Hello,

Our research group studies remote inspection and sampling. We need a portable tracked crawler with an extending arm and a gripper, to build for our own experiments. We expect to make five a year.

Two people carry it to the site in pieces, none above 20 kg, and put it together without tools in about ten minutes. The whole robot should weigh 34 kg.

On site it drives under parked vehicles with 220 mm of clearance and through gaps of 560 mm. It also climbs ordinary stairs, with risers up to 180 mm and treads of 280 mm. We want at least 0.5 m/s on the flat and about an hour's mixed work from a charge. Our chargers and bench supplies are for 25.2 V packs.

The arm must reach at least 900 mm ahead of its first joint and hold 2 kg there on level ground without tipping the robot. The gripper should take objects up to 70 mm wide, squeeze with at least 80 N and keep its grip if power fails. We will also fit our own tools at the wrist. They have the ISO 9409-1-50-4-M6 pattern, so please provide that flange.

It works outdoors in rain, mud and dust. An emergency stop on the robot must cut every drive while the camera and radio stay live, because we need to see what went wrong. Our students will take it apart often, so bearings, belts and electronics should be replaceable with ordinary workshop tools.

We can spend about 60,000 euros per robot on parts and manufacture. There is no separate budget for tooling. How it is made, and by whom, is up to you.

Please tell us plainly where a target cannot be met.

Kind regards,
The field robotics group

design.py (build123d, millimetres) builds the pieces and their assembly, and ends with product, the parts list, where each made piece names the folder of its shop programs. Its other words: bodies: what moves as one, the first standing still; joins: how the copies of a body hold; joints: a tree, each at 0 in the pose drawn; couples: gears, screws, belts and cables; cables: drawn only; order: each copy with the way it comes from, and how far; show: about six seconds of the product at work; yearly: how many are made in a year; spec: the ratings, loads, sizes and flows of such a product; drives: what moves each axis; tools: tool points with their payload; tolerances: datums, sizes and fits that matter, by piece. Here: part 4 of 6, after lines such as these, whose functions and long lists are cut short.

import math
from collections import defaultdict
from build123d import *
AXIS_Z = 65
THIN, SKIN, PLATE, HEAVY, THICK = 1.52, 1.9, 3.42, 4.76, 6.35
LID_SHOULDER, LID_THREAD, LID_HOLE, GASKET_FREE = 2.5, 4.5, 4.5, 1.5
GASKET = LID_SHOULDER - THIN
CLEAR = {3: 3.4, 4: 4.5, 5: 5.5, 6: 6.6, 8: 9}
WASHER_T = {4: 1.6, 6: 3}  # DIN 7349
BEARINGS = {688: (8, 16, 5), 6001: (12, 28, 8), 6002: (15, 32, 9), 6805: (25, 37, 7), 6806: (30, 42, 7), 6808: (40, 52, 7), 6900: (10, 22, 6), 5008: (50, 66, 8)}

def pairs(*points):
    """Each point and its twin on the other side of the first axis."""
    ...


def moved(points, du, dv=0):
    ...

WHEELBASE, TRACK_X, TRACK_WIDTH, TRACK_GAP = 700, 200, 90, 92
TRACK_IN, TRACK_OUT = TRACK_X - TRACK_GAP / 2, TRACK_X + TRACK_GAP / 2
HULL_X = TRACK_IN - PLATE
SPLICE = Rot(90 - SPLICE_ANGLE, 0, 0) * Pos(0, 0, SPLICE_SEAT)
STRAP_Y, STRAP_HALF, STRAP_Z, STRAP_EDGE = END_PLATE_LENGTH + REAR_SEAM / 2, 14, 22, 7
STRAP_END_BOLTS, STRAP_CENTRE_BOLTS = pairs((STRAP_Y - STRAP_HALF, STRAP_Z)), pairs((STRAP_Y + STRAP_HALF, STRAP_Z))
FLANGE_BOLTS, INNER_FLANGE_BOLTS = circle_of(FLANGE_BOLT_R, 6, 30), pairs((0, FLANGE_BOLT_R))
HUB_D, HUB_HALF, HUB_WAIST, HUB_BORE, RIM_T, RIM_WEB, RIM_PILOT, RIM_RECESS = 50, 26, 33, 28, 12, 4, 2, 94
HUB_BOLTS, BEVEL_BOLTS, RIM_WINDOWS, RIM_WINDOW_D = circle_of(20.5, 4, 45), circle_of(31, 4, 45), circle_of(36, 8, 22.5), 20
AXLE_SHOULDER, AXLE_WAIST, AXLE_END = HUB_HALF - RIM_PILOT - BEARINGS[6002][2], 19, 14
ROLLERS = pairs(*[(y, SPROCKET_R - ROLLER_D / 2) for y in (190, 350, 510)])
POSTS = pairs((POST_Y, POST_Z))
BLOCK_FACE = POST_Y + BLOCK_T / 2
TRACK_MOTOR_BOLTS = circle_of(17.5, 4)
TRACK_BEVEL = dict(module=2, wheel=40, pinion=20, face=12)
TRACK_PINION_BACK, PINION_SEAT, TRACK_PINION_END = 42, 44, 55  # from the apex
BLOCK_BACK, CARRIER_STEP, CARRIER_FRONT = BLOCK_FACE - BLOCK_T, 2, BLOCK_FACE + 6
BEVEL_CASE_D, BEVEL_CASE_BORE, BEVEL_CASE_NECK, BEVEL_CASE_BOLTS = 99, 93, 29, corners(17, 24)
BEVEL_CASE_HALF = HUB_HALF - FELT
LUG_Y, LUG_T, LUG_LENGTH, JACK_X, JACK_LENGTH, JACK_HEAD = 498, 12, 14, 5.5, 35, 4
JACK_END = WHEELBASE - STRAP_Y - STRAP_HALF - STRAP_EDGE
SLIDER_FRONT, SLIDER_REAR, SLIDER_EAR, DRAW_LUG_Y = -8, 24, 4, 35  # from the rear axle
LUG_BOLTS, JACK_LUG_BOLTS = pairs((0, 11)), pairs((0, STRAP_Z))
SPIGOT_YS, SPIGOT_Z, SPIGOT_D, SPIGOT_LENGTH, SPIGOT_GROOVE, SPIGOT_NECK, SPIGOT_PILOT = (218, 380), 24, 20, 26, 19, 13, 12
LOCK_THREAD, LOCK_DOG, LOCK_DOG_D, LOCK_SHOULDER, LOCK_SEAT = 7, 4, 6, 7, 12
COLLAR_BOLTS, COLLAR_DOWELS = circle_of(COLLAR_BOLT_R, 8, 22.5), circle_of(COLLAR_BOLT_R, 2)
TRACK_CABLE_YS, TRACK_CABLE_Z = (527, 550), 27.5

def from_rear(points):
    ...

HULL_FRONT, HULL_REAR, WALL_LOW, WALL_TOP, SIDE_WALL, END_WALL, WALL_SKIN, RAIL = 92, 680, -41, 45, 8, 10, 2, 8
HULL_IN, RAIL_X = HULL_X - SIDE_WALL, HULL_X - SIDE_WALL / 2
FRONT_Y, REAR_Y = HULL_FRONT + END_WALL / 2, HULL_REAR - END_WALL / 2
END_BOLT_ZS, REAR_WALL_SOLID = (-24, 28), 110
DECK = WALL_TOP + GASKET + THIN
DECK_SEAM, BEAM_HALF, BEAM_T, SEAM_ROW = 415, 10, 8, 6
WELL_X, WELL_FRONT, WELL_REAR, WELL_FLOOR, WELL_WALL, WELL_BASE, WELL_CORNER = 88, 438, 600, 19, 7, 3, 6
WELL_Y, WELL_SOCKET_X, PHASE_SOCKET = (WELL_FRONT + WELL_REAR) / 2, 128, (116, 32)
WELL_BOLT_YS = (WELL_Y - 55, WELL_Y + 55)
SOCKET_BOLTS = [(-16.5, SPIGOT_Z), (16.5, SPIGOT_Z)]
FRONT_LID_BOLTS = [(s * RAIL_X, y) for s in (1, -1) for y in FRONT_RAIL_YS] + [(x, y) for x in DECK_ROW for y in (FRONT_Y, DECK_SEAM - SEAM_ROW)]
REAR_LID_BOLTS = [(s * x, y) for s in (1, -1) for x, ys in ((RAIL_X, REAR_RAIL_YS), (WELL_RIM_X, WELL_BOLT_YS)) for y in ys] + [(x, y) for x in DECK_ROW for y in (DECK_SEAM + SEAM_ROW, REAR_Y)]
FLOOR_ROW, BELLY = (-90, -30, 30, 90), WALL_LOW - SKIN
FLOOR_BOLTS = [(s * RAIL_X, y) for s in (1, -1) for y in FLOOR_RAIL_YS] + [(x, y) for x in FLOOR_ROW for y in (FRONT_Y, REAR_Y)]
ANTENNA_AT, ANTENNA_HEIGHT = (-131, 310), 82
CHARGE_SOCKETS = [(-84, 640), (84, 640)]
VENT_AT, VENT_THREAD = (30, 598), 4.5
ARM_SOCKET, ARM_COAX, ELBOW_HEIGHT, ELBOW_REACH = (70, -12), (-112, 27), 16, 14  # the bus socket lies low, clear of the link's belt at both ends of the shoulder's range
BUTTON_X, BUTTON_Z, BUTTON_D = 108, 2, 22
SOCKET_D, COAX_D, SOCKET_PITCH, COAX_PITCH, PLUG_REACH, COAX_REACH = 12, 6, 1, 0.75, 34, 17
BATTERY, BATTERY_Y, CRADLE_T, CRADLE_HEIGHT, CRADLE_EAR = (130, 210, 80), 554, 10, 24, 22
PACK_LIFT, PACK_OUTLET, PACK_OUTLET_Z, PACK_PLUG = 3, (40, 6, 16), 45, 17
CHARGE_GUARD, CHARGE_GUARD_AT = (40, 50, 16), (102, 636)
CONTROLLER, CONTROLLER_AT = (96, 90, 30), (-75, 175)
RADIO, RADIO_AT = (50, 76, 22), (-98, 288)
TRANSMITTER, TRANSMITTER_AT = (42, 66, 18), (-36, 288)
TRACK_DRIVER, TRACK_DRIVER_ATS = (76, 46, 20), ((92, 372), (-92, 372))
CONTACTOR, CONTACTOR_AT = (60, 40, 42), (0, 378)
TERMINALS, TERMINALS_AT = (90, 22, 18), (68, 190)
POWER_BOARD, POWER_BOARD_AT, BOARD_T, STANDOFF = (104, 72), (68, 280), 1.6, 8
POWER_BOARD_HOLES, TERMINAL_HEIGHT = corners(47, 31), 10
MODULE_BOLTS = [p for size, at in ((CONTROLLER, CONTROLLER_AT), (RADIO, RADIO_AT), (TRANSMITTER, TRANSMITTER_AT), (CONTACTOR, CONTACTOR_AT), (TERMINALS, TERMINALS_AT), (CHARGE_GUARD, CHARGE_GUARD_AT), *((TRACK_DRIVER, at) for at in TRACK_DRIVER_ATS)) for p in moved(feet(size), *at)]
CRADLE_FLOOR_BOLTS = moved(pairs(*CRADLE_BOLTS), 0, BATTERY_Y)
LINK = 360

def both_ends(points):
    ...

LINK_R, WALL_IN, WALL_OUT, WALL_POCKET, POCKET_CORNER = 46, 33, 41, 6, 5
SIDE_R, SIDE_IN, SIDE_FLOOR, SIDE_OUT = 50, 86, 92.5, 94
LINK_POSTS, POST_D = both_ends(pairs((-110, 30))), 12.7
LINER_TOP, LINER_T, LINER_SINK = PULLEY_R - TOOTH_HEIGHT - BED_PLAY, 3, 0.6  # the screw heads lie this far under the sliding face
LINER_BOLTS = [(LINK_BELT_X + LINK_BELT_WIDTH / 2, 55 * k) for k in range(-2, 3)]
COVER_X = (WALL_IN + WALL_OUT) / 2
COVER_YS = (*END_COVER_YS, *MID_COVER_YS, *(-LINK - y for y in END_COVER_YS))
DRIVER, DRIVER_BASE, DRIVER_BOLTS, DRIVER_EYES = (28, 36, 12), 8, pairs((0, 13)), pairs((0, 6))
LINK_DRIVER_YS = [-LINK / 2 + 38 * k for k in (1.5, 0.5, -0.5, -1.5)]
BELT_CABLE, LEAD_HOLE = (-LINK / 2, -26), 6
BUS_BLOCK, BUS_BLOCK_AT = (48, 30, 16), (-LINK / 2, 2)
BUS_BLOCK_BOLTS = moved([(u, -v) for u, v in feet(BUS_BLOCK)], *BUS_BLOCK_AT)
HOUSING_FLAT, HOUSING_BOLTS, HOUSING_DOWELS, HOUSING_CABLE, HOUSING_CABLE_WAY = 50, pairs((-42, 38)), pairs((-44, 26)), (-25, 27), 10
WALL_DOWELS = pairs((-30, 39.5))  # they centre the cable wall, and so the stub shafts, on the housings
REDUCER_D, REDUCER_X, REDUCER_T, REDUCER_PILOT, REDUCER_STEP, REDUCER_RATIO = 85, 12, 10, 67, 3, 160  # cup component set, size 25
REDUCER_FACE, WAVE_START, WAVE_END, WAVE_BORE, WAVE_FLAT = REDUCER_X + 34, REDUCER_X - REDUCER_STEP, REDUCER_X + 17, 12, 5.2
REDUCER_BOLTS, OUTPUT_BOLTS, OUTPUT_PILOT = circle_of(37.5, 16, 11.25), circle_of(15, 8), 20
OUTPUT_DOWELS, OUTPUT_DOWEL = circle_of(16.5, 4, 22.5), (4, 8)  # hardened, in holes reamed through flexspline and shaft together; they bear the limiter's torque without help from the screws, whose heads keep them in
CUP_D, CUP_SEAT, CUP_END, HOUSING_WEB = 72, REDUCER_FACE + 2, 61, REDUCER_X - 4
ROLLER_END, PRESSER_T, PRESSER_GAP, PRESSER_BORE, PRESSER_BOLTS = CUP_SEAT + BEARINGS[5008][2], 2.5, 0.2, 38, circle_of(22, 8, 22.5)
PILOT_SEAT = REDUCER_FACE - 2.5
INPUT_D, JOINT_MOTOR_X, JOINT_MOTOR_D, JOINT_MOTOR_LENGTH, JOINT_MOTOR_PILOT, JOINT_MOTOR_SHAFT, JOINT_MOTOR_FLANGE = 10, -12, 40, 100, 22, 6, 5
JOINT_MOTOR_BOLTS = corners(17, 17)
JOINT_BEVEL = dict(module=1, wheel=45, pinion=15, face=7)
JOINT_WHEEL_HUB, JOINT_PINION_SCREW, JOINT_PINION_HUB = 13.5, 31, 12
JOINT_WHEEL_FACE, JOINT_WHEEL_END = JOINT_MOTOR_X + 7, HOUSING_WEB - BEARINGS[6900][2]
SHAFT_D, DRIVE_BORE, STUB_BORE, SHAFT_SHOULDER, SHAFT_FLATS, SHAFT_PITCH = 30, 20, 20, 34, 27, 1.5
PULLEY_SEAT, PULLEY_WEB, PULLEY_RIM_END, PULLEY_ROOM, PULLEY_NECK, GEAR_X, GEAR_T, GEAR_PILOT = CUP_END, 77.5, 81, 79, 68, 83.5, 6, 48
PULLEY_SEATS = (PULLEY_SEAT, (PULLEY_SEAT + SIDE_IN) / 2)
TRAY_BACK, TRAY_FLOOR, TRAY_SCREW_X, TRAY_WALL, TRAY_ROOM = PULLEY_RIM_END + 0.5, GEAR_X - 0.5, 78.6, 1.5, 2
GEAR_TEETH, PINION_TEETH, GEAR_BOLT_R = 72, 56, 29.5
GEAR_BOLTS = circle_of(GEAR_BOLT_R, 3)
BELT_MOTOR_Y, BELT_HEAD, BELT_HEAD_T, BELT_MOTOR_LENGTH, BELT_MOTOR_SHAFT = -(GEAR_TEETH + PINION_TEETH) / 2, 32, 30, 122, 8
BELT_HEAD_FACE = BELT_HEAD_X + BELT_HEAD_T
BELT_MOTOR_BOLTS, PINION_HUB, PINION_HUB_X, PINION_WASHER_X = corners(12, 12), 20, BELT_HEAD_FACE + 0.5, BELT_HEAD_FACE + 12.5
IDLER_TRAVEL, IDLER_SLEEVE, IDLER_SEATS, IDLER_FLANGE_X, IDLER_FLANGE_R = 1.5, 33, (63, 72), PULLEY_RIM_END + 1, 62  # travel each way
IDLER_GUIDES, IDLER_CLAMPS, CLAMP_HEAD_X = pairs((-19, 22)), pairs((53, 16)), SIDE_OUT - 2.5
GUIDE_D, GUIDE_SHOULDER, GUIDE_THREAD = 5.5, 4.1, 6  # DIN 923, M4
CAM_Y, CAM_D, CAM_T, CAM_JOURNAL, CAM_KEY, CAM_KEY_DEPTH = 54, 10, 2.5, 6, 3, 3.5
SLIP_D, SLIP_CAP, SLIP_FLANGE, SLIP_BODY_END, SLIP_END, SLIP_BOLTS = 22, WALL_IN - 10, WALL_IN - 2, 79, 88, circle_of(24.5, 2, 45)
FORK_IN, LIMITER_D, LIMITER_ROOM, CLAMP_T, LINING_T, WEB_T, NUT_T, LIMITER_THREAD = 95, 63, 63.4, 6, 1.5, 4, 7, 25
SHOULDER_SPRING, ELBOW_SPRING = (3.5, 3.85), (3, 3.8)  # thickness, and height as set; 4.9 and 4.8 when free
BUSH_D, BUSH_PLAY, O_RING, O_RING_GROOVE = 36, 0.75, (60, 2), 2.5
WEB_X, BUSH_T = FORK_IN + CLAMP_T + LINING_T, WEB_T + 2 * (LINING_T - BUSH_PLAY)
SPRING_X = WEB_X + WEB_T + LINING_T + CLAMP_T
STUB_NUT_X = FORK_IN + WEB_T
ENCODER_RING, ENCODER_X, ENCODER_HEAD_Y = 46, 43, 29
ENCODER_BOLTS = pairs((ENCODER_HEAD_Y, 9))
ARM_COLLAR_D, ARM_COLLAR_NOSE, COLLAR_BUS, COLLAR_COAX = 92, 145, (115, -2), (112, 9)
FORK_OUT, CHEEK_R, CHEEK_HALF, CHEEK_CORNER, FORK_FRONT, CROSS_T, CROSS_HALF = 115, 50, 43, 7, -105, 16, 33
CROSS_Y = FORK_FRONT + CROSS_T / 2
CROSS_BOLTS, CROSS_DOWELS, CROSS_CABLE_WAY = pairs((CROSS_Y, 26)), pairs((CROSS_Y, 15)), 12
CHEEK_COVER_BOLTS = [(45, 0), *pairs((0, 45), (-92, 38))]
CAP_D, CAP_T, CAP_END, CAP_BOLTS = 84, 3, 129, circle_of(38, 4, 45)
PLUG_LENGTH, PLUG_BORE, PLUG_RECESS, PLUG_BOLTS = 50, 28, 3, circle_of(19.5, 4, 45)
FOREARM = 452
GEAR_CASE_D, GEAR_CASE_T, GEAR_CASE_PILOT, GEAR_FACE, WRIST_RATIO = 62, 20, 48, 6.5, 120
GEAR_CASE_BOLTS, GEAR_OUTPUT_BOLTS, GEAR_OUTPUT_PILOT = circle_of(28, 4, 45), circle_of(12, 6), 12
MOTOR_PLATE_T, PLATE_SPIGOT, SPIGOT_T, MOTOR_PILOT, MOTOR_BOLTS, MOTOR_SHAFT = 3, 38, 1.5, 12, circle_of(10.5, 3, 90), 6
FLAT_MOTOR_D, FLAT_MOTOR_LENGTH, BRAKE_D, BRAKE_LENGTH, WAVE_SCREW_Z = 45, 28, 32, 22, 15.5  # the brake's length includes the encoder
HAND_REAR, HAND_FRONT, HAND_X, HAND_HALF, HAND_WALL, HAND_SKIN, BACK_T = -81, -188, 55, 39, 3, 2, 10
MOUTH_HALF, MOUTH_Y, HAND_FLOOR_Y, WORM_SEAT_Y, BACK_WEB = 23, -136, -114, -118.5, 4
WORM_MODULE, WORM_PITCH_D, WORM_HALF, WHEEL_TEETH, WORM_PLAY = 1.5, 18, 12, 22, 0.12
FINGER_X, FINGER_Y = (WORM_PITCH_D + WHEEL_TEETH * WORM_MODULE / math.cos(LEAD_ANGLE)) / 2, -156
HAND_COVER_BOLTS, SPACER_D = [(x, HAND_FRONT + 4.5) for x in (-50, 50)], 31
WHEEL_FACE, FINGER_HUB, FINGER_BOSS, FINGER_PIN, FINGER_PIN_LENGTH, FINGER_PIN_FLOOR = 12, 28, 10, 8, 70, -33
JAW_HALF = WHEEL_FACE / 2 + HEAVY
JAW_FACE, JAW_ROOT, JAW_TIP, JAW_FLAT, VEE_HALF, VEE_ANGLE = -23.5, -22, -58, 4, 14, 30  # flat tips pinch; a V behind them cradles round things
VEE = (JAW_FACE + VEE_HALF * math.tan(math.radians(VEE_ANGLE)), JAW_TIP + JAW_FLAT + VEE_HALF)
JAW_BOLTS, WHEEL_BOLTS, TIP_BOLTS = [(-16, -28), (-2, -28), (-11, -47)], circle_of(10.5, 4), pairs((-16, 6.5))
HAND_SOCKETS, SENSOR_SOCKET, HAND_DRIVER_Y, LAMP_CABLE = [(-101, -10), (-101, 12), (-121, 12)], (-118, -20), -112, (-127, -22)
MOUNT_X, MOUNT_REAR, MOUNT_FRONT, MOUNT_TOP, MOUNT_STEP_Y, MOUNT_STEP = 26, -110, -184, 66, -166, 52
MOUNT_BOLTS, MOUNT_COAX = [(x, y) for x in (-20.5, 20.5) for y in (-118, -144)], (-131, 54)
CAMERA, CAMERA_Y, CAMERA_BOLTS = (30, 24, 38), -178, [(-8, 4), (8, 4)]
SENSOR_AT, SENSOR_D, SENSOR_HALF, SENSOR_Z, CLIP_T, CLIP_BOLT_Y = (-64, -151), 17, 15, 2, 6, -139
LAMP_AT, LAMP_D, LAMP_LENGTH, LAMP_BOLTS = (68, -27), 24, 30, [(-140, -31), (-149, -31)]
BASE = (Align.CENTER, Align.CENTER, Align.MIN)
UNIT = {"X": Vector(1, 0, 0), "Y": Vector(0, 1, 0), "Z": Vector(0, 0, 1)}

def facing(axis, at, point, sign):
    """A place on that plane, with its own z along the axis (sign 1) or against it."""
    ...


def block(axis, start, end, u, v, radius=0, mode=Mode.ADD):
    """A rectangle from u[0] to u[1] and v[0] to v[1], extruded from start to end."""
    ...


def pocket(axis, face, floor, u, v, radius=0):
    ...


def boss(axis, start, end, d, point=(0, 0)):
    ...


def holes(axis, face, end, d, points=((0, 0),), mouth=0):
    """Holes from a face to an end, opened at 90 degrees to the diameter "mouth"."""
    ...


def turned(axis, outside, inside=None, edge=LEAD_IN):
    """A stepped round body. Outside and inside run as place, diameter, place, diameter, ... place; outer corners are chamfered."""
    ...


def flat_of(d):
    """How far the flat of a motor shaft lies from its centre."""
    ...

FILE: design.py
def make_lock_screw():
    """A screwed retaining pin. It tightens on its shoulder at z = 0; the dog holds by the groove's flanks and stands clear of its floor, so rocking cannot unwind it."""
    with BuildPart() as screw:
        turned("Z", (-LOCK_THREAD - LOCK_DOG, LOCK_DOG_D, -LOCK_THREAD, 8, 0, LOCK_SEAT - 1, LOCK_SHOULDER, 16, LOCK_SHOULDER + 8))
        with Locations((0, 0, LOCK_SHOULDER)), PolarLocations(8.3, 16):
            Cylinder(0.9, 8, align=BASE, mode=Mode.SUBTRACT)
    return screw.part


def make_antenna():
    with BuildPart() as antenna:
        turned("Z", (-6, COAX_D, 0, 10, 14, 5.5, ANTENNA_HEIGHT))
    return antenna.part


def make_grommet():
    with BuildPart() as grommet:
        turned("Z", (-1.5, 16.4, 0, 15, PLATE, 19, PLATE + 1.5), (-1.5, 9, PLATE + 1.5), 0.3)
    return grommet.part


def make_camera():
    """It stands on z = 0, and has a raised rim on top."""
    w, l, h = CAMERA
    with BuildPart() as camera:
        block("Z", 0, h - 6, (-w / 2, w / 2), (-l / 2, l / 2), 3)
        block("Z", h - 6, h, (-w / 2, w / 2), (2 - l / 2, l / 2 + 4), 9)
        pocket("Z", h, h - 5, (5 - w / 2, w / 2 - 5), (8 - l / 2, l / 2), 6)
        holes("Y", -l / 2, 6 - l / 2, 12, [(0, 12)])
        holes("Z", 0, 7, 3, CAMERA_BOLTS)
    return camera.part


def make_lens():
    with BuildPart() as lens:
        turned("Z", (-5, 12, 0, 16, 8), (-5, 0, 6.5, 11, 8))
    return lens.part


def make_range_sensor():
    with BuildPart() as sensor:
        turned("Z", (-SENSOR_HALF - CLIP_T, 9.9, -SENSOR_HALF, SENSOR_D, SENSOR_HALF, 9.9, SENSOR_HALF + CLIP_T))
    return sensor.part


def make_lamp():
    _, z = LAMP_AT
    front = HAND_FRONT + 2
    with BuildPart() as lamp:
        boss("Y", front + LAMP_LENGTH, front, LAMP_D, LAMP_AT)
        fillet(lamp.edges().filter_by(GeomType.CIRCLE), 3)
        block("X", HAND_X, HAND_X + 3, (front + 10, LAMP_BOLTS[0][0] + 5), (z - 9, z + 4), 2)
        holes("Y", front, front + 1.5, LAMP_D - 8, [LAMP_AT])
        holes("X", HAND_X, HAND_X + 3, CLEAR[3], LAMP_BOLTS)
    return lamp.part


# ---------------------------------------------------------------- how it goes together
#
# Screws and ring nuts go in with medium thread locker; lock, lid and tensioning screws do not. It is not listed

places, bodies, joins, order, joints, couples, cables = defaultdict(list), defaultdict(list, chassis=[]), [], [], [], [], []
X, Y, Z = UNIT.values()
HERE, FLIP, TURN = Pos(), Rot(0, 180, 0), Rot(180, 0, 0)
ROBOT = Pos(0, 0, AXIS_Z)


def point_in(frame, point):
    return [round(v, 3) for v in (frame * Pos(point)).position]


def way_in(frame, way):
    return [round(v, 4) for v in (frame * Pos(way)).position - frame.position]


class Group:
    """A sub-assembly: its copies, placed in its frame, in the order in which they go on."""

    def __init__(self, name, frame, body):
        self.name, self.frame, self.body, self.steps = name, frame, body, []

    def copy(self, piece, place, body=None):
        places[piece].append(self.frame * place)
        name = f"{piece}-{len(places[piece])}"
        bodies[body or self.body].append(name)
        return name

    def step(self, names, way=None, travel=150, **how):
        if isinstance(way, list):
            how["path"] = [way_in(self.frame, move) for move in way]
        elif way is not None:
            how.update({"from": way_in(self.frame, way), "travel": travel})
        self.steps.append({"put": names, **how})

    def put(self, piece, spots=HERE, way=None, body=None, join=None, **how):
        """One copy or a row of copies, which come from that way."""
        names = [self.copy(piece, place, body) for place in (spots if isinstance(spots, list) else [spots])]
        joins.extend([name, *join] for name in names if join)
        self.step(names, way, **how)
        return names if isinstance(spots, list) else names[0]

    def unit(self, parts, way=None, **how):
        """The parts of one bought unit, each as piece, place and body."""
        names = [self.copy(*part) for part in parts]
        self.step(names, way, **how)
        return names

    def stack(self, piece, axis, face, points, sign, **how):
        """Screws and other round parts on a face, which come along their own axis from the side that sign gives."""
        return self.put(piece, [facing(axis, face, p, sign) for p in points], UNIT[axis] * sign, **{"travel": 70, **how})

    def bearing(self, number, place, inner, outer, way):
        return self.unit([(f"Bearing {number} inner", place, inner), (f"Bearing {number} outer", place, outer)], way, travel=90)

    def done(self):
        order.append({"group": self.name, "steps": self.steps})
        return ["@" + self.name]

    def take(self, group, way=None, **how):
        self.step(group.done(), way, **how)


def hinge(name, on, frame, at, axis, **more):
    joints.append({"name": name, "type": "hinge", "on": on, "moves": more.pop("moves", name), "at": point_in(frame, at), "axis": way_in(frame, axis), **more})


def follow(follows, drive, ratio, between, **more):
    couples.append({"follows": follows, "drive": drive, "ratio": ratio, "between": between, **more})


def press(a, b):
    joins.append([a, b, "press"])


def toward(origin, z_dir, x_dir):
    return Plane(origin, x_dir=x_dir, z_dir=z_dir).location


def on_x(x, point=(0, 0), sign=1):
    return facing("X", x, point, sign)


def set_screw(group, piece, place, tip, length, body):
    """A set screw whose tip bears on a shaft along the place's z axis, that far from its centre."""
    spot = place * facing("Y", tip + length, (0, 0), 1)
    group.put(piece, spot, Vector(way_in(place, Y)), body, travel=40)


def end_screw(group, place, body):
    """A screw and a heavy washer that hold a gear on the end of its shaft."""
    way = Vector(way_in(place, Z))
    group.put("Heavy washer M4", place, way, body)
    group.put("Button screw M4x8", place * Pos(0, 0, WASHER_T[4]), way, body)


def sleeve(group, host, hole, length, place, body=None):
    """A plastic lining that keeps a hole's edges off the cables; it comes in from the place's z side."""
    # Sleeves that lead to the outside are filled with silicone round their cables, which is not drawn
    group.put(f"Cable sleeve {hole}x{length}", place, Vector(way_in(place, Z)), body, (host, "glue"), travel=length + 25)


def seam_strap(group, y, bolts):
    group.put("Seam strap", Pos(TRACK_OUT, y, 0), Z)
    group.stack("Button screw M4x8", "X", TRACK_OUT + SKIN, bolts, 1)


drives = []


def bevel_case(name, frame, rotor):
    """The case with its seals, and the pinion in its bearing."""
    box, apex = Group(name + " bevel case", frame, "chassis"), toward((0, 0, 0), Y, -X)
    case = box.put("Bevel case")
    inner, outer = box.bearing(6805, facing("Y", -PINION_SEAT, (0, 0), -1), rotor, "chassis", -Y)
    pinion = box.put("Track bevel pinion", apex, [Y * 30, X * 80], rotor)
    press(outer, case)
    press(inner, pinion)
    for side in (1, -1):
        box.stack("Sprocket seal", "X", side * BEVEL_CASE_HALF, [(0, 0)], side, join=(case, "glue"))
    return box, pinion


def track_wheel(name, frame, driven=None):
    """An idler, or a sprocket that the body "driven" turns."""
    wheel, rims, gear, pinion = Group(name + " wheel", frame, name), [], None, None
    hub = wheel.put("Wheel hub")
    first = wheel.bearing(6002, on_x(AXLE_SHOULDER), "chassis", name, X)
    axle = wheel.put("Axle", HERE, -X, "chassis")
    second = wheel.bearing(6002, on_x(-AXLE_SHOULDER, sign=-1), "chassis", name, -X)
    for inner, outer in (first, second):
        press(inner, axle)
        press(outer, hub)
    if driven:
        gear = wheel.put("Track bevel wheel", toward((0, 0, 0), X, -Y), -X)
    for side, turn, rim in ((-1, FLIP, "Gear rim"), (1, HERE, "Sprocket rim")):
        rims.append(wheel.put(rim if driven else "Wheel rim", turn, X * side))
        wheel.stack("Cap screw M4x12", "X", side * (HUB_HALF + RIM_WEB), HUB_BOLTS, side)
        if driven and side < 0:
            wheel.stack("Cap screw M4x8", "X", side * (HUB_HALF + RIM_WEB), BEVEL_BOLTS, side)
            box, pinion = bevel_case(name, frame, driven)
            wheel.take(box, X)
        if not driven:
            wheel.put("Axle flange", turn, X * side, "chassis")
    return wheel, rims, gear, pinion


def hub_screws(group, y):
    group.stack("Hub screw M4x8", "X", TRACK_OUT + SKIN, moved(FLANGE_BOLTS, y), 1)
    group.stack("Hub screw M6x16", "X", TRACK_OUT + SKIN, [(y, 0)], 1)


def track_unit(side, frame, sense):
    sprocket, idler, motor_body = f"{side} track", f"{side} idler", f"{side} track motor"
    rear = Pos(TRACK_X, WHEELBASE, 0)

    motor = Group(f"{side} track gearmotor", frame * rear, "chassis")
    face = toward((0, -BLOCK_FACE, 0), Y, -X)
    motor.put("Motor block")
    by = motor.unit([("Track motor", face, "chassis"), ("Track motor shaft", face, motor_body)], -Y)
    motor.stack("Cap screw M4x16", "Y", -BLOCK_BACK - 4, TRACK_MOTOR_BOLTS, 1)

    drive = Group(f"{side} track drive", frame, "chassis")
    wheel, sprocket_rims, gear, pinion = track_wheel(sprocket, frame * rear, motor_body)
    drive.take(wheel)
    drive.take(motor, -Y, travel=200)
    drive.stack("Cap screw M4x20", "Y", WHEELBASE - BLOCK_FACE, moved(BEVEL_CASE_BOLTS, TRACK_X), -1, travel=200)
    for turn, way in ((HERE, X), (FLIP, -X)):
        drive.put("Drive carrier", rear * turn, way)
    drive.stack("Cap screw M4x12", "X", TRACK_IN, from_rear(POSTS), -1)
    drive.put("End plate", Pos(TRACK_OUT, WHEELBASE, 0) * TURN, X)
    hub_screws(drive, WHEELBASE)
    drive.stack("Button screw M4x12", "X", TRACK_OUT + SKIN, from_rear(POSTS), 1)
    seam_strap(drive, WHEELBASE - STRAP_Y, from_rear(STRAP_END_BOLTS))

    unit = Group(f"{side} track unit", frame, "chassis")
    plate = unit.put("Frame plate")
    spigots = [(y, sense * SPIGOT_Z) for y in SPIGOT_YS]
    unit.put("Track spigot", [Pos(HULL_X, *p) for p in spigots], -X)
    unit.stack("Heavy washer M6", "X", TRACK_IN, spigots, 1)
    unit.stack("Cap screw M6x16", "X", TRACK_IN + WASHER_T[6], spigots, 1)
    unit.stack("Grommet", "X", HULL_X, [(y, sense * TRACK_CABLE_Z) for y in TRACK_CABLE_YS], 1, join=(plate, "snap"))
    collar = Group(f"{side} track collar", frame * (HERE if sense > 0 else TURN), "chassis")
    dowels(collar, collar.put("Track collar"), "X", HULL_X, COLLAR_DOWELS, 1, "Dowel 4x10", 6.8)
    unit.take(collar, -X)
    unit.stack("Cap screw M5x12", "X", TRACK_IN, COLLAR_BOLTS, 1)
    unit.put("Draw lug", Pos(HULL_X, WHEELBASE + DRAW_LUG_Y, 0), -X)
    unit.stack("Flat screw M4x12", "X", TRACK_IN, moved(LUG_BOLTS, WHEELBASE + DRAW_LUG_Y), 1)
    unit.put("Roller pin", [Pos(TRACK_X, *p) for p in POSTS + ROLLERS], X)
    unit.stack("Flat screw M4x12", "X", HULL_X, POSTS + ROLLERS, -1)
    rollers = [f"{side} roller {k + 1}" for k in range(len(ROLLERS))]
    unit.unit([("Roller", Pos(TRACK_X, *p), name) for p, name in zip(ROLLERS, rollers)], X)
    wheel, idler_rims, _, _ = track_wheel(idler, frame * Pos(TRACK_X, 0, 0))
    unit.take(wheel, X)
    unit.stack("Cap screw M4x8", "X", HULL_X, INNER_FLANGE_BOLTS, -1)
    unit.stack("Cap screw M6x16", "X", HULL_X, [(0, 0)], -1)
    unit.take(drive, X)
    unit.put("Axle slider", Pos(HULL_X, WHEELBASE, 0), -X)
    unit.stack("Cap screw M4x12", "X", HULL_X - SLIDER_EAR, moved(INNER_FLANGE_BOLTS, WHEELBASE), -1)
    unit.stack("Cap screw M6x30", "X", HULL_X - LUG_T, [(WHEELBASE, 0)], -1)
    unit.stack("Cap screw M6x30", "Y", WHEELBASE + DRAW_LUG_Y + LUG_LENGTH / 2, [(HULL_X - JACK_X, 0)], 1)
    upright = Pos(TRACK_X, 0, 0) * (HERE if sense > 0 else FLIP)
    belt = unit.put("Track", upright, in_place="wound")
    unit.put("Bright screw M5x5", upright * SPLICE, Vector(way_in(upright * SPLICE, Z)), travel=30)
    front = Group(f"{side} front plate", frame, "chassis")
    front.put("End plate", Pos(TRACK_OUT, 0, 0))
    seam_strap(front, STRAP_Y, STRAP_END_BOLTS)
    unit.take(front, X)
    hub_screws(unit, 0)
    centre, jack = Group(f"{side} centre plate", frame, "chassis"), Group(f"{side} jack", frame, "chassis")
    jack.put("Jack screw M6x35", facing("Y", JACK_END - JACK_HEAD, (TRACK_OUT - JACK_X, 0), 1) * Rot(0, 0, 30))
    jack.put("Nut M6", facing("Y", LUG_Y + LUG_LENGTH / 2, (TRACK_OUT - JACK_X, 0), 1) * Rot(0, 0, 30), -Y)
    jack.put("Jack lug", Pos(TRACK_OUT, LUG_Y, 0), -Y)
    centre.put("Centre plate", Pos(TRACK_OUT, 0, 0))
    centre.take(jack, -X)
    centre.stack("Button screw M4x10", "X", TRACK_OUT + SKIN, moved(JACK_LUG_BOLTS, LUG_Y), 1)
    unit.take(centre, X)
    unit.stack("Button screw M4x10", "X", TRACK_OUT + SKIN, POSTS + ROLLERS, 1)
    unit.stack("Button screw M4x8", "X", TRACK_OUT + SKIN, STRAP_CENTRE_BOLTS + from_rear(STRAP_CENTRE_BOLTS), 1)
    unit.put("Jack cover", Pos(TRACK_OUT + SKIN, 0, 0), X)
    unit.stack("Button screw M4x10", "X", TRACK_OUT + SKIN + THIN, moved(LUG_BOLTS, LUG_Y), 1)

    hinge(sprocket, "chassis", frame, (TRACK_X, WHEELBASE, 0), X * sense)
    hinge(idler, "chassis", frame, (TRACK_X, 0, 0), X * sense)
    hinge(motor_body, "chassis", frame, (TRACK_X, WHEELBASE - BLOCK_FACE, 0), -Y * sense)
    for name, p in zip(rollers, ROLLERS):
        hinge(name, "chassis", frame, (TRACK_X, *p), X * sense)
    follow(motor_body, sprocket, TRACK_BEVEL["wheel"] / TRACK_BEVEL["pinion"], [pinion, gear])
    couples.extend({"follows": idler, "drive": sprocket, "between": list(rims), "belt": belt} for rims in zip(idler_rims, sprocket_rims))
    drives.append({"joint": sprocket, "by": by, "rated": 14, "peak": 35, "speed": 600, "brake": True})
    return unit


BUS_SOCKET = toward((ARM_SOCKET[0], HULL_FRONT, ARM_SOCKET[1]), -Y, -X)


def hull():
    # Walls, wells, socket blocks and floor are bedded in sealant, which is not drawn
    g = Group("hull", ROBOT, "chassis")
    floor_z, lid_z = BELLY, WALL_TOP + GASKET
    g.put("Front wall")
    g.put("Rear wall", HERE, Y)
    for side, piece in ((1, "Stop button"), (-1, "Main switch")):
        g.stack(piece, "Y", HULL_REAR, [(side * BUTTON_X, BUTTON_Z)], 1)
        g.stack("Contact block", "Y", HULL_REAR - WALL_SKIN, [(side * BUTTON_X, BUTTON_Z)], -1)
    g.put("Deck beam", Pos(0, DECK_SEAM, WALL_TOP), Z)
    for side, piece, well, turn in ((1, "Left wall", "Deck well", HERE), (-1, "Right wall", "Right deck well", Rot(0, 0, 180))):
        g.put(piece, HERE, X * side)
        for socket, y in zip(("Socket block", "Slotted block"), SPIGOT_YS):
            g.put(socket, Pos(0, y, 0) * turn, Z)
        g.stack("Flat screw M4x16", "X", side * HULL_X, [(y, z) for y in (FRONT_Y, REAR_Y) for z in END_BOLT_ZS] + [p for y in SPIGOT_YS for p in moved(SOCKET_BOLTS, y)], side)
        g.stack("Flat screw M3x16", "X", side * HULL_X, [(DECK_SEAM, WALL_TOP - BEAM_T / 2)], side)
        g.put(well, Pos(0, WELL_Y, 0), Z)
        g.stack("Flat screw M3x8", "Z", WELL_FLOOR, [(side * RAIL_X, y) for y in WELL_BOLT_YS], 1)
        g.stack("Phase socket", "Y", WELL_FRONT, [(side * PHASE_SOCKET[0], PHASE_SOCKET[1])], 1)
        g.stack("Signal socket", "Y", WELL_REAR, [(side * WELL_SOCKET_X, TRACK_CABLE_Z)], -1)
    g.put("Bus socket", BUS_SOCKET, -Y)
    g.stack("Panel nut M16", "Y", HULL_FRONT + WALL_SKIN, [ARM_SOCKET], 1)
    g.stack("Coax socket", "Y", HULL_FRONT, [ARM_COAX], -1)
    g.stack("Panel nut M6", "Y", HULL_FRONT + WALL_SKIN, [ARM_COAX], 1)

    base = Group("hull floor", ROBOT, "chassis")
    floor = base.put("Hull floor", Pos(0, 0, floor_z))
    posts = moved(POWER_BOARD_HOLES, *POWER_BOARD_AT)
    base.put("Standoff", [Pos(*p, floor_z) for p in posts], -Z, join=(floor, "press"))
    for piece, ats in (("Controller", [CONTROLLER_AT]), ("Data radio", [RADIO_AT]), ("Video transmitter", [TRANSMITTER_AT]), ("Track driver", TRACK_DRIVER_ATS), ("Contactor", [CONTACTOR_AT]), ("Terminal block", [TERMINALS_AT]), ("Charge guard", [CHARGE_GUARD_AT])):
        base.put(piece, [Pos(*at, WALL_LOW) for at in ats], Z)
    base.stack("Button screw M3x6", "Z", floor_z, MODULE_BOLTS, -1)
    base.put("Battery cradle", [Pos(0, BATTERY_Y, WALL_LOW) * Rot(0, 0, a) for a in (0, 180)], Z)
    base.put("Skid plate", Pos(0, 0, floor_z), -Z)
    base.stack("Button screw M4x12", "Z", floor_z - SKIN, CRADLE_FLOOR_BOLTS, -1)
    base.put("Power board", Pos(*POWER_BOARD_AT, floor_z + STANDOFF), Z)
    base.stack("Button screw M3x6", "Z", floor_z + STANDOFF + BOARD_T, posts, 1)
    g.take(base, -Z)
    g.stack("Button screw M3x6", "Z", floor_z, FLOOR_BOLTS, -1)
    pack = Pos(0, BATTERY_Y, WALL_LOW + PACK_LIFT)
    battery = g.put("Battery", pack, Z)
    g.put("Battery plug", pack, [Y * -6.5, Z * 80], join=(battery, "press"))
    g.put("Lid gasket", Pos(0, 0, WALL_TOP), Z)
    deck = Group("front deck", ROBOT, "chassis")
    deck.put("Front lid", Pos(0, 0, lid_z))
    deck.stack("Antenna", "Z", DECK, [ANTENNA_AT], 1)
    deck.stack("Thin nut M6x0.75", "Z", lid_z, [ANTENNA_AT], -1)
    g.take(deck, Z)
    hatch = Group("battery hatch", ROBOT, "chassis")
    lid = hatch.put("Rear lid", Pos(0, 0, lid_z))
    hatch.stack("Charge socket", "Z", DECK, CHARGE_SOCKETS, 1)
    hatch.stack("Vent", "Z", DECK, [VENT_AT], 1)
    hatch.stack("Panel nut M12", "Z", lid_z, [*CHARGE_SOCKETS, VENT_AT], -1)
    hatch.stack("Socket cap", "Z", DECK, CHARGE_SOCKETS, 1)
    hatch.put("Battery pad", Pos(0, BATTERY_Y, lid_z), -Z, join=(lid, "glue"))
    g.take(hatch, Z)
    g.stack("Lid screw", "Z", DECK, FRONT_LID_BOLTS + REAR_LID_BOLTS, 1)
    return g


SHOULDER, ELBOW = HERE, Pos(0, -LINK, 0) * TURN
LARGE_JOINTS = (("shoulder", SHOULDER, "chassis"), ("elbow", ELBOW, "forearm"))

def large_drive(link, name, place, outer):
    """Strain wave gear, bevel pair and motor. The circular spline rides on the link; the flexspline turns the outer body."""
    frame, wave, rotor = ROBOT * place, f"{name} wave generator", f"{name} motor"
    gear = Group(f"{name} gear", frame, "link")
    cup = gear.put("Gear cup")
    inner, ring = gear.bearing(5008, on_x(CUP_SEAT), outer, "link", X)
    gear.put("Presser ring", HERE, X)
    shaft = gear.put("Drive shaft", HERE, -X, outer)
    gear.put("Presser flange", HERE, X, outer)
    gear.stack("Button screw M3x8", "X", ROLLER_END + PRESSER_T, PRESSER_BOLTS, 1, body=outer, travel=100)
    gear.stack("Output dowel", "X", REDUCER_FACE - REDUCER_STEP + OUTPUT_DOWEL[1] + 0.1, OUTPUT_DOWELS, -1, body=outer, join=(shaft, "press"))
    output = gear.put("Reducer output", HERE, -X, outer)
    gear.stack("Cap screw M6x10", "X", REDUCER_FACE - REDUCER_STEP, OUTPUT_BOLTS, -1, body=outer)
    gear.put("Reducer case", HERE, -X)
    spindle = Group(f"{name} input", frame, wave)
    input_shaft = spindle.put("Input shaft")
    generator = spindle.put("Reducer input", HERE, X)
    spindle.put("Circlip", on_x(WAVE_END), X)
    pilot, _ = spindle.bearing(688, on_x(PILOT_SEAT), wave, outer, X)

    motor = Group(f"{name} motor", frame, "link")
    face, apex = toward((JOINT_MOTOR_X, -HOUSING_FLAT, 0), Y, X), toward((JOINT_MOTOR_X, 0, 0), Y, X)
    by = motor.unit([("Joint motor", face, "link"), ("Joint motor shaft", face, rotor)])
    pinion = motor.put("Joint bevel pinion", apex, Y, rotor)
    set_screw(motor, "Set screw M3x3", apex * Pos(0, 0, -JOINT_PINION_SCREW), flat_of(JOINT_MOTOR_SHAFT), 3, rotor)
    housing = Group(f"{name} housing", frame, "link")
    drum = housing.put("Joint housing")
    for side, points in ((1, HOUSING_DOWELS), (-1, WALL_DOWELS)):
        dowels(housing, drum, "X", side * WALL_IN, points, side, "Dowel 6x16", 8)
    journal, journal_ring = housing.bearing(6900, on_x(JOINT_WHEEL_END), wave, "link", X)
    housing.take(spindle, X)
    housing.take(gear, X)
    housing.stack("Cap screw M4x20", "X", HOUSING_WEB, REDUCER_BOLTS, -1)
    wheel = housing.put("Joint bevel wheel", toward((JOINT_MOTOR_X, 0, 0), -X, -Y), -X, wave)
    end_screw(housing, on_x(JOINT_WHEEL_FACE, sign=-1), wave)
    for pair in ((ring, cup), (inner, shaft), (pilot, input_shaft), (journal_ring, drum), (journal, input_shaft)):
        press(*pair)
    for point in pairs(HOUSING_CABLE):
        sleeve(housing, drum, HOUSING_CABLE_WAY, 22, facing("Y", 22 - HOUSING_FLAT, point, -1))
    housing.take(motor, -Y)
    housing.stack("Cap screw M3x12", "Y", -HOUSING_FLAT - JOINT_MOTOR_FLANGE, moved(JOINT_MOTOR_BOLTS, JOINT_MOTOR_X), -1, travel=130)
    link.take(housing, -X)

    hinge(wave, "link", frame, (REDUCER_X, 0, 0), X)
    hinge(rotor, "link", frame, (JOINT_MOTOR_X, -HOUSING_FLAT, 0), Y)
    follow(wave, name, -REDUCER_RATIO if name == "shoulder" else REDUCER_RATIO, [generator, output], unit=True)
    follow(rotor, wave, JOINT_BEVEL["wheel"] / JOINT_BEVEL["pinion"], [pinion, wheel])
    drives.append({"joint": name, "by": by, "rated": 87, "peak": 200 if name == "shoulder" else 120, "speed": 30, "brake": True})
    return shaft


def link_posts(wall):
    wall.put("Link post", [Pos(0, *p) for p in LINK_POSTS], X)
    wall.stack("Flat screw M5x16", "X", WALL_IN, LINK_POSTS, -1)


def side_plate(side, frame, idler_body, shafts):
    """A side plate with its bearings, and the idler on its take-up."""
    elbow, (first, second) = Pos(0, -LINK, 0), IDLER_SEATS
    plate = Group(f"{side} link side", frame, "link")
    host = plate.put("Link side")
    for (_, place, outer), shaft in zip(LARGE_JOINTS, shafts):
        inner, ring = plate.bearing(6806, place * on_x(SIDE_IN), outer, "link", -X)
        press(ring, host)
        press(inner, shaft)
    plate.put("Tension cam", elbow * Pos(0, CAM_Y, 0), -X)
    hub = plate.put("Idler hub", elbow, -X)
    plate.stack("Guide screw", "X", SIDE_IN - GUIDE_SHOULDER, moved(IDLER_GUIDES, -LINK), -1)
    plate.stack("Button screw M4x10", "X", CLAMP_HEAD_X, moved(IDLER_CLAMPS, -LINK), 1)
    wheel = Group(idler_body, frame * elbow, idler_body)
    idler = wheel.put("Belt idler")
    for x, way in ((first, -X), (second, X)):
        inner, ring = wheel.bearing(6808, on_x(x), "link", idler_body, way)
        press(ring, idler)
        press(inner, hub)
    plate.take(wheel, -X)
    plate.put("Retaining ring", elbow * on_x(first, sign=-1), -X)
    return plate, idler


def belt_side(link, side, turn, sense, shafts):
    """All that lies between an inner wall and a side plate."""
    frame, out, width = ROBOT * turn, X * sense, BEARINGS[6806][2]
    body, idler_body = f"{side} belt", f"{side} belt idler"
    wheel = Group(f"{side} shoulder pulley", frame, body)
    pulley = wheel.put("Belt pulley")
    first = wheel.bearing(6806, on_x(PULLEY_SEATS[0]), "chassis", body, -X)
    wheel.put("Shaft sleeve", Pos(PULLEY_SEATS[0] + width, 0, 0), X, "chassis")
    for inner, ring in (first, wheel.bearing(6806, on_x(PULLEY_SEATS[1]), "chassis", body, X)):
        press(ring, pulley)
        press(inner, shafts[0])
    link.take(wheel, out)
    link.put("Shaft sleeve", turn * Pos(PULLEY_SEATS[1] + width, 0, 0), out, "chassis")
    link.put("Elbow sleeve", turn * ELBOW, out, "forearm")

    rotor, at = f"{side} belt motor", Pos(0, BELT_MOTOR_Y, 0)
    link.put("Gearhead pad", turn * at, out)
    motor = Group(f"{side} belt gearmotor", frame * at, "link")
    by = motor.unit([("Belt motor", HERE, "link"), ("Belt motor shaft", on_x(BELT_HEAD_FACE), rotor)])
    link.take(motor, out)
    tray = Group(f"{side} gear tray", frame, "link")
    tray.put("Pulley seal", on_x(TRAY_BACK, sign=-1), -X, join=(tray.put("Gear tray"), "glue"))
    link.take(tray, out)
    link.put("Cap screw M3x45", [turn * at * on_x(TRAY_SCREW_X, p) for p in BELT_MOTOR_BOLTS], out)
    gear = link.put("Belt gear", turn, out, body)
    link.put("Flat screw M4x12", [turn * on_x(GEAR_X + GEAR_T, p) for p in GEAR_BOLTS], out, body)
    pinion = link.put("Belt pinion", turn * at, out, rotor)
    end_screw(link, turn * at * on_x(PINION_WASHER_X), rotor)
    # A link belt opens at a screwed splice, which is closed with the idler drawn back.
    runs = Group(f"{side} belt and beds", frame, "link")
    belt = runs.put("Link belt")
    for which, over, inward in (("first", HERE, -Z), ("second", TURN, Z)):
        bed = Group(f"{side} {which} bed", frame * Pos(0, -LINK / 2, 0) * over, "link")
        bed.put("Slide bed")
        bed.put("Bed liner", HERE, Z)
        bed.stack("Flat screw M3x8", "Z", LINER_TOP - LINER_SINK, LINER_BOLTS, 1)
        runs.take(bed, [inward * 8, X * 60])
    link.take(runs, out)

    plate, idler = side_plate(side, frame, idler_body, shafts)
    link.take(plate, out)
    link.put("Flat screw M5x16", [turn * on_x(SIDE_OUT, p) for p in LINK_POSTS], out)
    for _, place, outer in LARGE_JOINTS:
        link.put("Shaft washer", turn * place, out, outer)

    for name, y in ((body, 0), (idler_body, -LINK), (rotor, BELT_MOTOR_Y)):
        hinge(name, "link", frame, (PULLEY_SEATS[1], y, 0), X * sense)
    follow(rotor, body, -GEAR_TEETH / PINION_TEETH, [pinion, gear])
    couples.append({"follows": idler_body, "drive": body, "between": [idler, pulley], "belt": belt})
    drives.append({"joint": body, "by": by, "rated": 3.5, "peak": 10, "speed": 720})


def limiter(link, shaft, place, outer, piece, spring, height):
    """Clamp plate, bush, the driven web with a lining bonded to each face, clamp plate, disc spring and ring nut."""
    def clamp_plate(which, x):
        plate = Group(f"{piece.lower()} {which} clamp", ROBOT * place * Pos(x, 0, 0), outer)
        press(plate.put("Clamp plate"), shaft)
        plate.put("O-ring", on_x(CLAMP_T / 2), X, travel=20)
        link.take(plate, X)

    clamp_plate("inner", FORK_IN)
    link.put("Limiter bush", place * Pos(WEB_X - LINING_T + BUSH_PLAY, 0, 0), X, outer, (shaft, "press"))
    web = Group(f"lined {piece.lower()}", ROBOT * Pos(place.position), outer)
    host = web.put(piece)
    for face, side in ((WEB_X, -1), (WEB_X + WEB_T, 1)):
        web.stack("Friction lining", "X", face, [(0, 0)], side, join=(host, "glue"))
    link.take(web, X)
    clamp_plate("outer", SPRING_X - CLAMP_T)
    link.put(spring, place * on_x(SPRING_X), X, outer)
    link.put("Limiter nut", place * on_x(SPRING_X + height), X, outer)


def dowels(group, host, axis, face, points, sign, piece, inside):
    return group.put(piece, [facing(axis, face - sign * inside, p, sign) for p in points], UNIT[axis] * sign, join=(host, "press"), travel=40)


FORK = ROBOT * Pos(0, -LINK, 0)
WRIST = FORK * Pos(0, -FOREARM, 0)


def first_link():
    # The housings, cups and walls of the link are bedded in silicone liquid gasket, which is not drawn
    link = Group("arm", ROBOT, "link")
    sleeve(link, link.put("Drive wall"), LEAD_HOLE, 9, on_x(WALL_IN - 3.5, BELT_CABLE))
    link_posts(link)
    link.put("Servo driver", [on_x(WALL_IN, (y, 0), -1) for y in LINK_DRIVER_YS], -X)
    link.stack("Cap screw M3x12", "X", WALL_IN - DRIVER_BASE, [p for y in LINK_DRIVER_YS for p in moved(DRIVER_EYES, y)], -1)
    shafts = [large_drive(link, *joint) for joint in LARGE_JOINTS]
    link.stack("Flat screw M5x16", "X", WALL_OUT, both_ends(HOUSING_BOLTS), 1)

    wall, stubs = Group("cable wall", ROBOT * FLIP, "link"), []
    plate = wall.put("Cable wall")
    link_posts(wall)
    sleeve(wall, plate, LEAD_HOLE, 9, on_x(WALL_IN - 3.5, BELT_CABLE))
    for _, place, outer in LARGE_JOINTS:
        sleeve(wall, plate, LEAD_HOLE, 9, place * on_x(WALL_OUT, (ENCODER_HEAD_Y, 0), -1))
        inner, ring = wall.bearing(6806, place * on_x(WALL_OUT, sign=-1), outer, "link", X)
        wall.put("Encoder head", place, X)
        stubs.append(wall.put("Stub shaft", place, X, outer))
        wall.put("Encoder ring", place * on_x(ENCODER_X), X, outer, (stubs[-1], "glue"))
        _, rotor = wall.unit([("Slip ring stator", place, "link"), ("Slip ring rotor", place, outer)], -X)
        joins.append([rotor, stubs[-1], "glue"])
        sleeve(wall, stubs[-1], STUB_BORE, 14, place * on_x(SLIP_END + 1), outer)
        press(ring, plate)
        press(inner, stubs[-1])
    wall.stack("Cap screw M3x16", "X", WALL_OUT + 8, both_ends(ENCODER_BOLTS), 1)
    wall.stack("Button screw M3x8", "X", SLIP_FLANGE, both_ends(SLIP_BOLTS), -1)
    wall.stack("Bus block", "X", WALL_IN, [BUS_BLOCK_AT], -1)
    wall.stack("Button screw M3x6", "X", WALL_OUT - WALL_POCKET, BUS_BLOCK_BOLTS, 1)
    link.take(wall, -X)
    link.stack("Flat screw M5x16", "X", -WALL_OUT, both_ends(HOUSING_BOLTS), -1)
    for side, over in ((1, HERE), (-1, FLIP)):
        link.put("Cover gasket", over, Z * side)
        link.put("End cover", [over, over * Pos(0, -LINK, 0) * Rot(0, 0, 180)], Z * side)
        link.put("Middle cover", over, Z * side)
        link.stack("Lid screw", "Z", side * (LINK_R + LID_SHOULDER), [(s * COVER_X, y) for s in (1, -1) for y in COVER_YS], side)
    belt_side(link, "left", HERE, 1, shafts)
    belt_side(link, "right", FLIP, -1, stubs)

    limiter(link, shafts[0], SHOULDER, "chassis", "Drive collar", "Shoulder spring", SHOULDER_SPRING[1])
    collar = link.put("Cable collar", Rot(0, 0, 180), -X, "chassis")
    for hole, (x, z) in ((11, COLLAR_BUS), (LEAD_HOLE, COLLAR_COAX)):
        sleeve(link, collar, hole, 16, facing("Y", ARM_COLLAR_D / 2 - 16, (-x, z), 1), "chassis")
    link.put("Ring nut", on_x(-STUB_NUT_X, sign=-1), -X, "chassis")
    limiter(link, shafts[1], ELBOW, "forearm", "Drive cheek", "Elbow spring", ELBOW_SPRING[1])
    return link


def fork(arm):
    """The fork closes round the elbow; the tube and the wrist follow."""
    # The tube, its solid pins, and every cover and joint face of fork and wrist are bedded in silicone liquid gasket, which is not drawn
    cross = Group("cross plate", FORK, "forearm")
    plate = cross.put("Cross plate")
    for side in (1, -1):
        dowels(cross, plate, "X", side * FORK_IN, CROSS_DOWELS, side, "Dowel 6x16", 8)
    plug = cross.put("Tube plug", HERE, -Y)
    cross.stack("Cap screw M5x16", "Y", FORK_FRONT + CROSS_T - 5, PLUG_BOLTS, 1)
    arm.frame, arm.body = FORK, "forearm"
    arm.put("Limiter cap", HERE, X)
    arm.stack("Button screw M3x8", "X", FORK_OUT + CAP_T, CAP_BOLTS, 1)
    arm.take(cross, -X, travel=250)
    arm.put("Cable cheek", FLIP, -X)
    arm.put("Ring nut", on_x(-STUB_NUT_X, sign=-1), -X)
    sleeve(arm, plate, CROSS_CABLE_WAY, 74, on_x(73 - STUB_NUT_X, (CROSS_Y, 0), -1))
    for side in (1, -1):
        arm.stack("Cap screw M6x25", "X", side * (FORK_OUT - 8), CROSS_BOLTS, side)
    arm.put("Cheek cover", Pos(THIN + FORK_IN - FORK_OUT, 0, 0) * FLIP, -X)
    arm.stack("Button screw M3x6", "X", -FORK_OUT, CHEEK_COVER_BOLTS, -1)
    arm.put("Forearm tube", HERE, -Y)
    arm.put("Grooved pin 8x55", Pos(0, FORK_FRONT - 0.7 * PLUG_LENGTH, -27.5), Z, join=(plug, "press"))


def small_motor(name, frame, piece, body, rotor):
    """A motor on its plate. The frame's origin is on the underside of the plate."""
    motor = Group(f"{name} motor unit", frame, body)
    face = Pos(0, 0, MOTOR_PLATE_T) * FLIP
    motor.put("Motor plate")
    by = motor.unit([(piece, face, body), (piece + " shaft", face, rotor)], Z)
    motor.stack("Flat screw M3x10", "Z", -SPIGOT_T, MOTOR_BOLTS, -1)
    return motor, by


def wrist_drive(group, name, place, body, outer, axis):
    """A strain wave gear and a flat motor, screwed down together on a wall of the body."""
    rotor, frame, way = f"{name} motor", WRIST * place, Vector(way_in(place, Z))
    _, output = group.unit([("Wrist gear case", place, body), ("Wrist gear output", place, outer)], way)
    motor, by = small_motor(name, frame * Pos(0, 0, GEAR_CASE_T), "Wrist motor", body, rotor)
    generator = motor.put("Wrist gear input", Pos(0, 0, -GEAR_CASE_T), -Z, rotor)
    set_screw(motor, "Set screw M3x3", Pos(0, 0, WAVE_SCREW_Z - GEAR_CASE_T), flat_of(MOTOR_SHAFT), 3, rotor)
    group.take(motor, way)
    group.put("Cap screw M3x28", [place * Pos(*p, GEAR_CASE_T + MOTOR_PLATE_T) for p in GEAR_CASE_BOLTS], way, body)
    hinge(rotor, body, frame, (0, 0, GEAR_CASE_T), Z * round(way.dot(axis)))
    follow(rotor, name, -WRIST_RATIO, [generator, output], unit=True)
    drives.append({"joint": name, "by": by, "rated": 15, "peak": 37, "speed": 60, "brake": True})


def finger(hand, side, turn, sense):
    name, place = f"{side} finger", Pos(sense * FINGER_X, FINGER_Y, 0) * turn
    g = Group(name, WRIST * place, name)
    wheel = g.put("Worm wheel", Rot(0, 0, 0 if sense > 0 else 90))
    g.put("Finger bush", HERE, -Z, join=(wheel, "press"))
    jaw = g.put("Jaw", HERE, -Y)
    for up in (1, -1):
        g.stack("Finger spacer", "Z", up * WHEEL_FACE / 2, [(0, 0)], up)
        g.put("Finger plate", Pos(0, 0, JAW_HALF if up > 0 else -JAW_HALF - PLATE), Z * up)
        g.stack("Bright screw M3x10", "Z", up * (JAW_HALF + PLATE), JAW_BOLTS, up)
        g.stack("Bright screw M3x12", "Z", up * (JAW_HALF + PLATE), WHEEL_BOLTS, up)
    g.put("Finger tip", HERE, -Y)
    g.stack("Bright screw M3x8", "Y", JAW_TIP - SKIN, TIP_BOLTS, -1)
    g.put("Jaw pad", [Pos(JAW_FACE, VEE[1], 0) * over * Pos(0, -VEE_HALF, 0) * Rot(0, 0, -VEE_ANGLE) for over in (HERE, TURN)], -X, join=(jaw, "glue"))
    g.put("Tip pad", Pos(JAW_FACE, JAW_TIP, 0), -X, join=(jaw, "glue"))
    hand.take(g, [X * 4 * sense, Y * -90])
    hinge(name, "hand", WRIST, (sense * FINGER_X, FINGER_Y, 0), Z * sense, **({"range": [0, 37]} if sense > 0 else {}))
    return wheel


def hand():
    g = Group("hand", WRIST, "hand")
    housing = g.put("Hand housing")
    sleeve(g, housing, LEAD_HOLE, 9, on_x(HAND_X - 7, LAMP_CABLE))
    g.put("Servo driver", on_x(HAND_X - HAND_WALL, (HAND_DRIVER_Y, 0), -1), Y)
    g.stack("Flat screw M3x8", "X", HAND_X, moved(DRIVER_BOLTS, HAND_DRIVER_Y), 1)

    spindle = Group("worm drive", WRIST * Pos(0, FINGER_Y, 0) * Rot(90, 0, 0), "worm")
    shaft, rear, width = spindle.put("Worm shaft"), FINGER_Y - WORM_SEAT_Y, BEARINGS[6001][2]
    for z in (rear + width, rear):
        inner, ring = spindle.bearing(6001, Pos(0, 0, z), "worm", "hand", -Z)
        press(inner, shaft)
        press(ring, housing)
    spindle.put("Circlip", Pos(0, 0, rear - 1), -Z)
    worm = spindle.put("Worm", HERE, Z)
    end_screw(spindle, Pos(0, 0, WORM_HALF), "worm")
    spindle.put("Bearing spacer", HERE, -Z, "hand")
    motor, by = small_motor("grip", spindle.frame * Pos(0, 0, FINGER_Y - HAND_FLOOR_Y) * FLIP, "Grip motor", "hand", "worm")
    g.take(spindle, Y)
    g.take(motor, Y)
    g.stack("Cap screw M3x10", "Y", HAND_FLOOR_Y + MOTOR_PLATE_T, GEAR_CASE_BOLTS, 1)
    wheels = [finger(g, "left", HERE, 1), finger(g, "right", FLIP, -1)]
    g.put("Finger pin", [Pos(s * FINGER_X, FINGER_Y, FINGER_PIN_FLOOR) for s in (1, -1)], Z, join=(housing, "press"))
    g.put("Hand cover", HERE, Z)
    g.stack("Button screw M3x6", "Z", HAND_HALF, HAND_COVER_BOLTS, 1)
    hinge("worm", "hand", WRIST, (0, FINGER_Y, 0), Y)
    follow("worm", "left finger", WHEEL_TEETH, [worm, wheels[0]])
    follow("right finger", "worm", 1 / WHEEL_TEETH, [wheels[1], worm])
    drives.append({"joint": "left finger", "by": by, "rated": 6.3, "peak": 9, "speed": 10})

    top = Group("camera head", WRIST, "hand")
    sleeve(top, top.put("Camera mount"), LEAD_HOLE, 9, Pos(0, CAMERA_Y + CAMERA_BOLTS[0][1], MOUNT_STEP - 9))
    top.put("Camera", Pos(0, CAMERA_Y, MOUNT_STEP), Z)
    top.stack("Button screw M3x8", "Z", MOUNT_STEP - 3, moved(CAMERA_BOLTS, 0, CAMERA_Y), -1)
    top.stack("Lens", "Y", CAMERA_Y - CAMERA[1] / 2, [(0, MOUNT_STEP + 12)], -1)
    top.stack("Coax socket", "X", -MOUNT_X, [MOUNT_COAX], -1)
    g.take(top, Z)
    g.stack("Cap screw M3x25", "Z", MOUNT_TOP - 7, MOUNT_BOLTS, 1)
    g.stack("Socket", "X", -HAND_X, HAND_SOCKETS[:1], -1)
    g.stack("Brass socket", "X", -HAND_X, HAND_SOCKETS[1:], -1)
    g.stack("Sensor socket", "X", -HAND_X, [SENSOR_SOCKET], -1)
    sensor = Group("range sensor", WRIST * Pos(*SENSOR_AT, SENSOR_Z), "hand")
    sensor.put("Range sensor")
    for up in (1, -1):
        sensor.put("Sensor clip", Pos(0, 0, up * (SENSOR_HALF + CLIP_T / 2)), Z * up)
    g.take(sensor, -X)
    g.stack("Bright screw M3x20", "X", SENSOR_AT[0] - 7, moved(pairs((CLIP_BOLT_Y, SENSOR_HALF + CLIP_T / 2)), 0, SENSOR_Z), -1)
    g.put("Lamp", HERE, X)
    g.stack("Button screw M3x8", "X", HAND_X + 3, LAMP_BOLTS, 1)
    return g
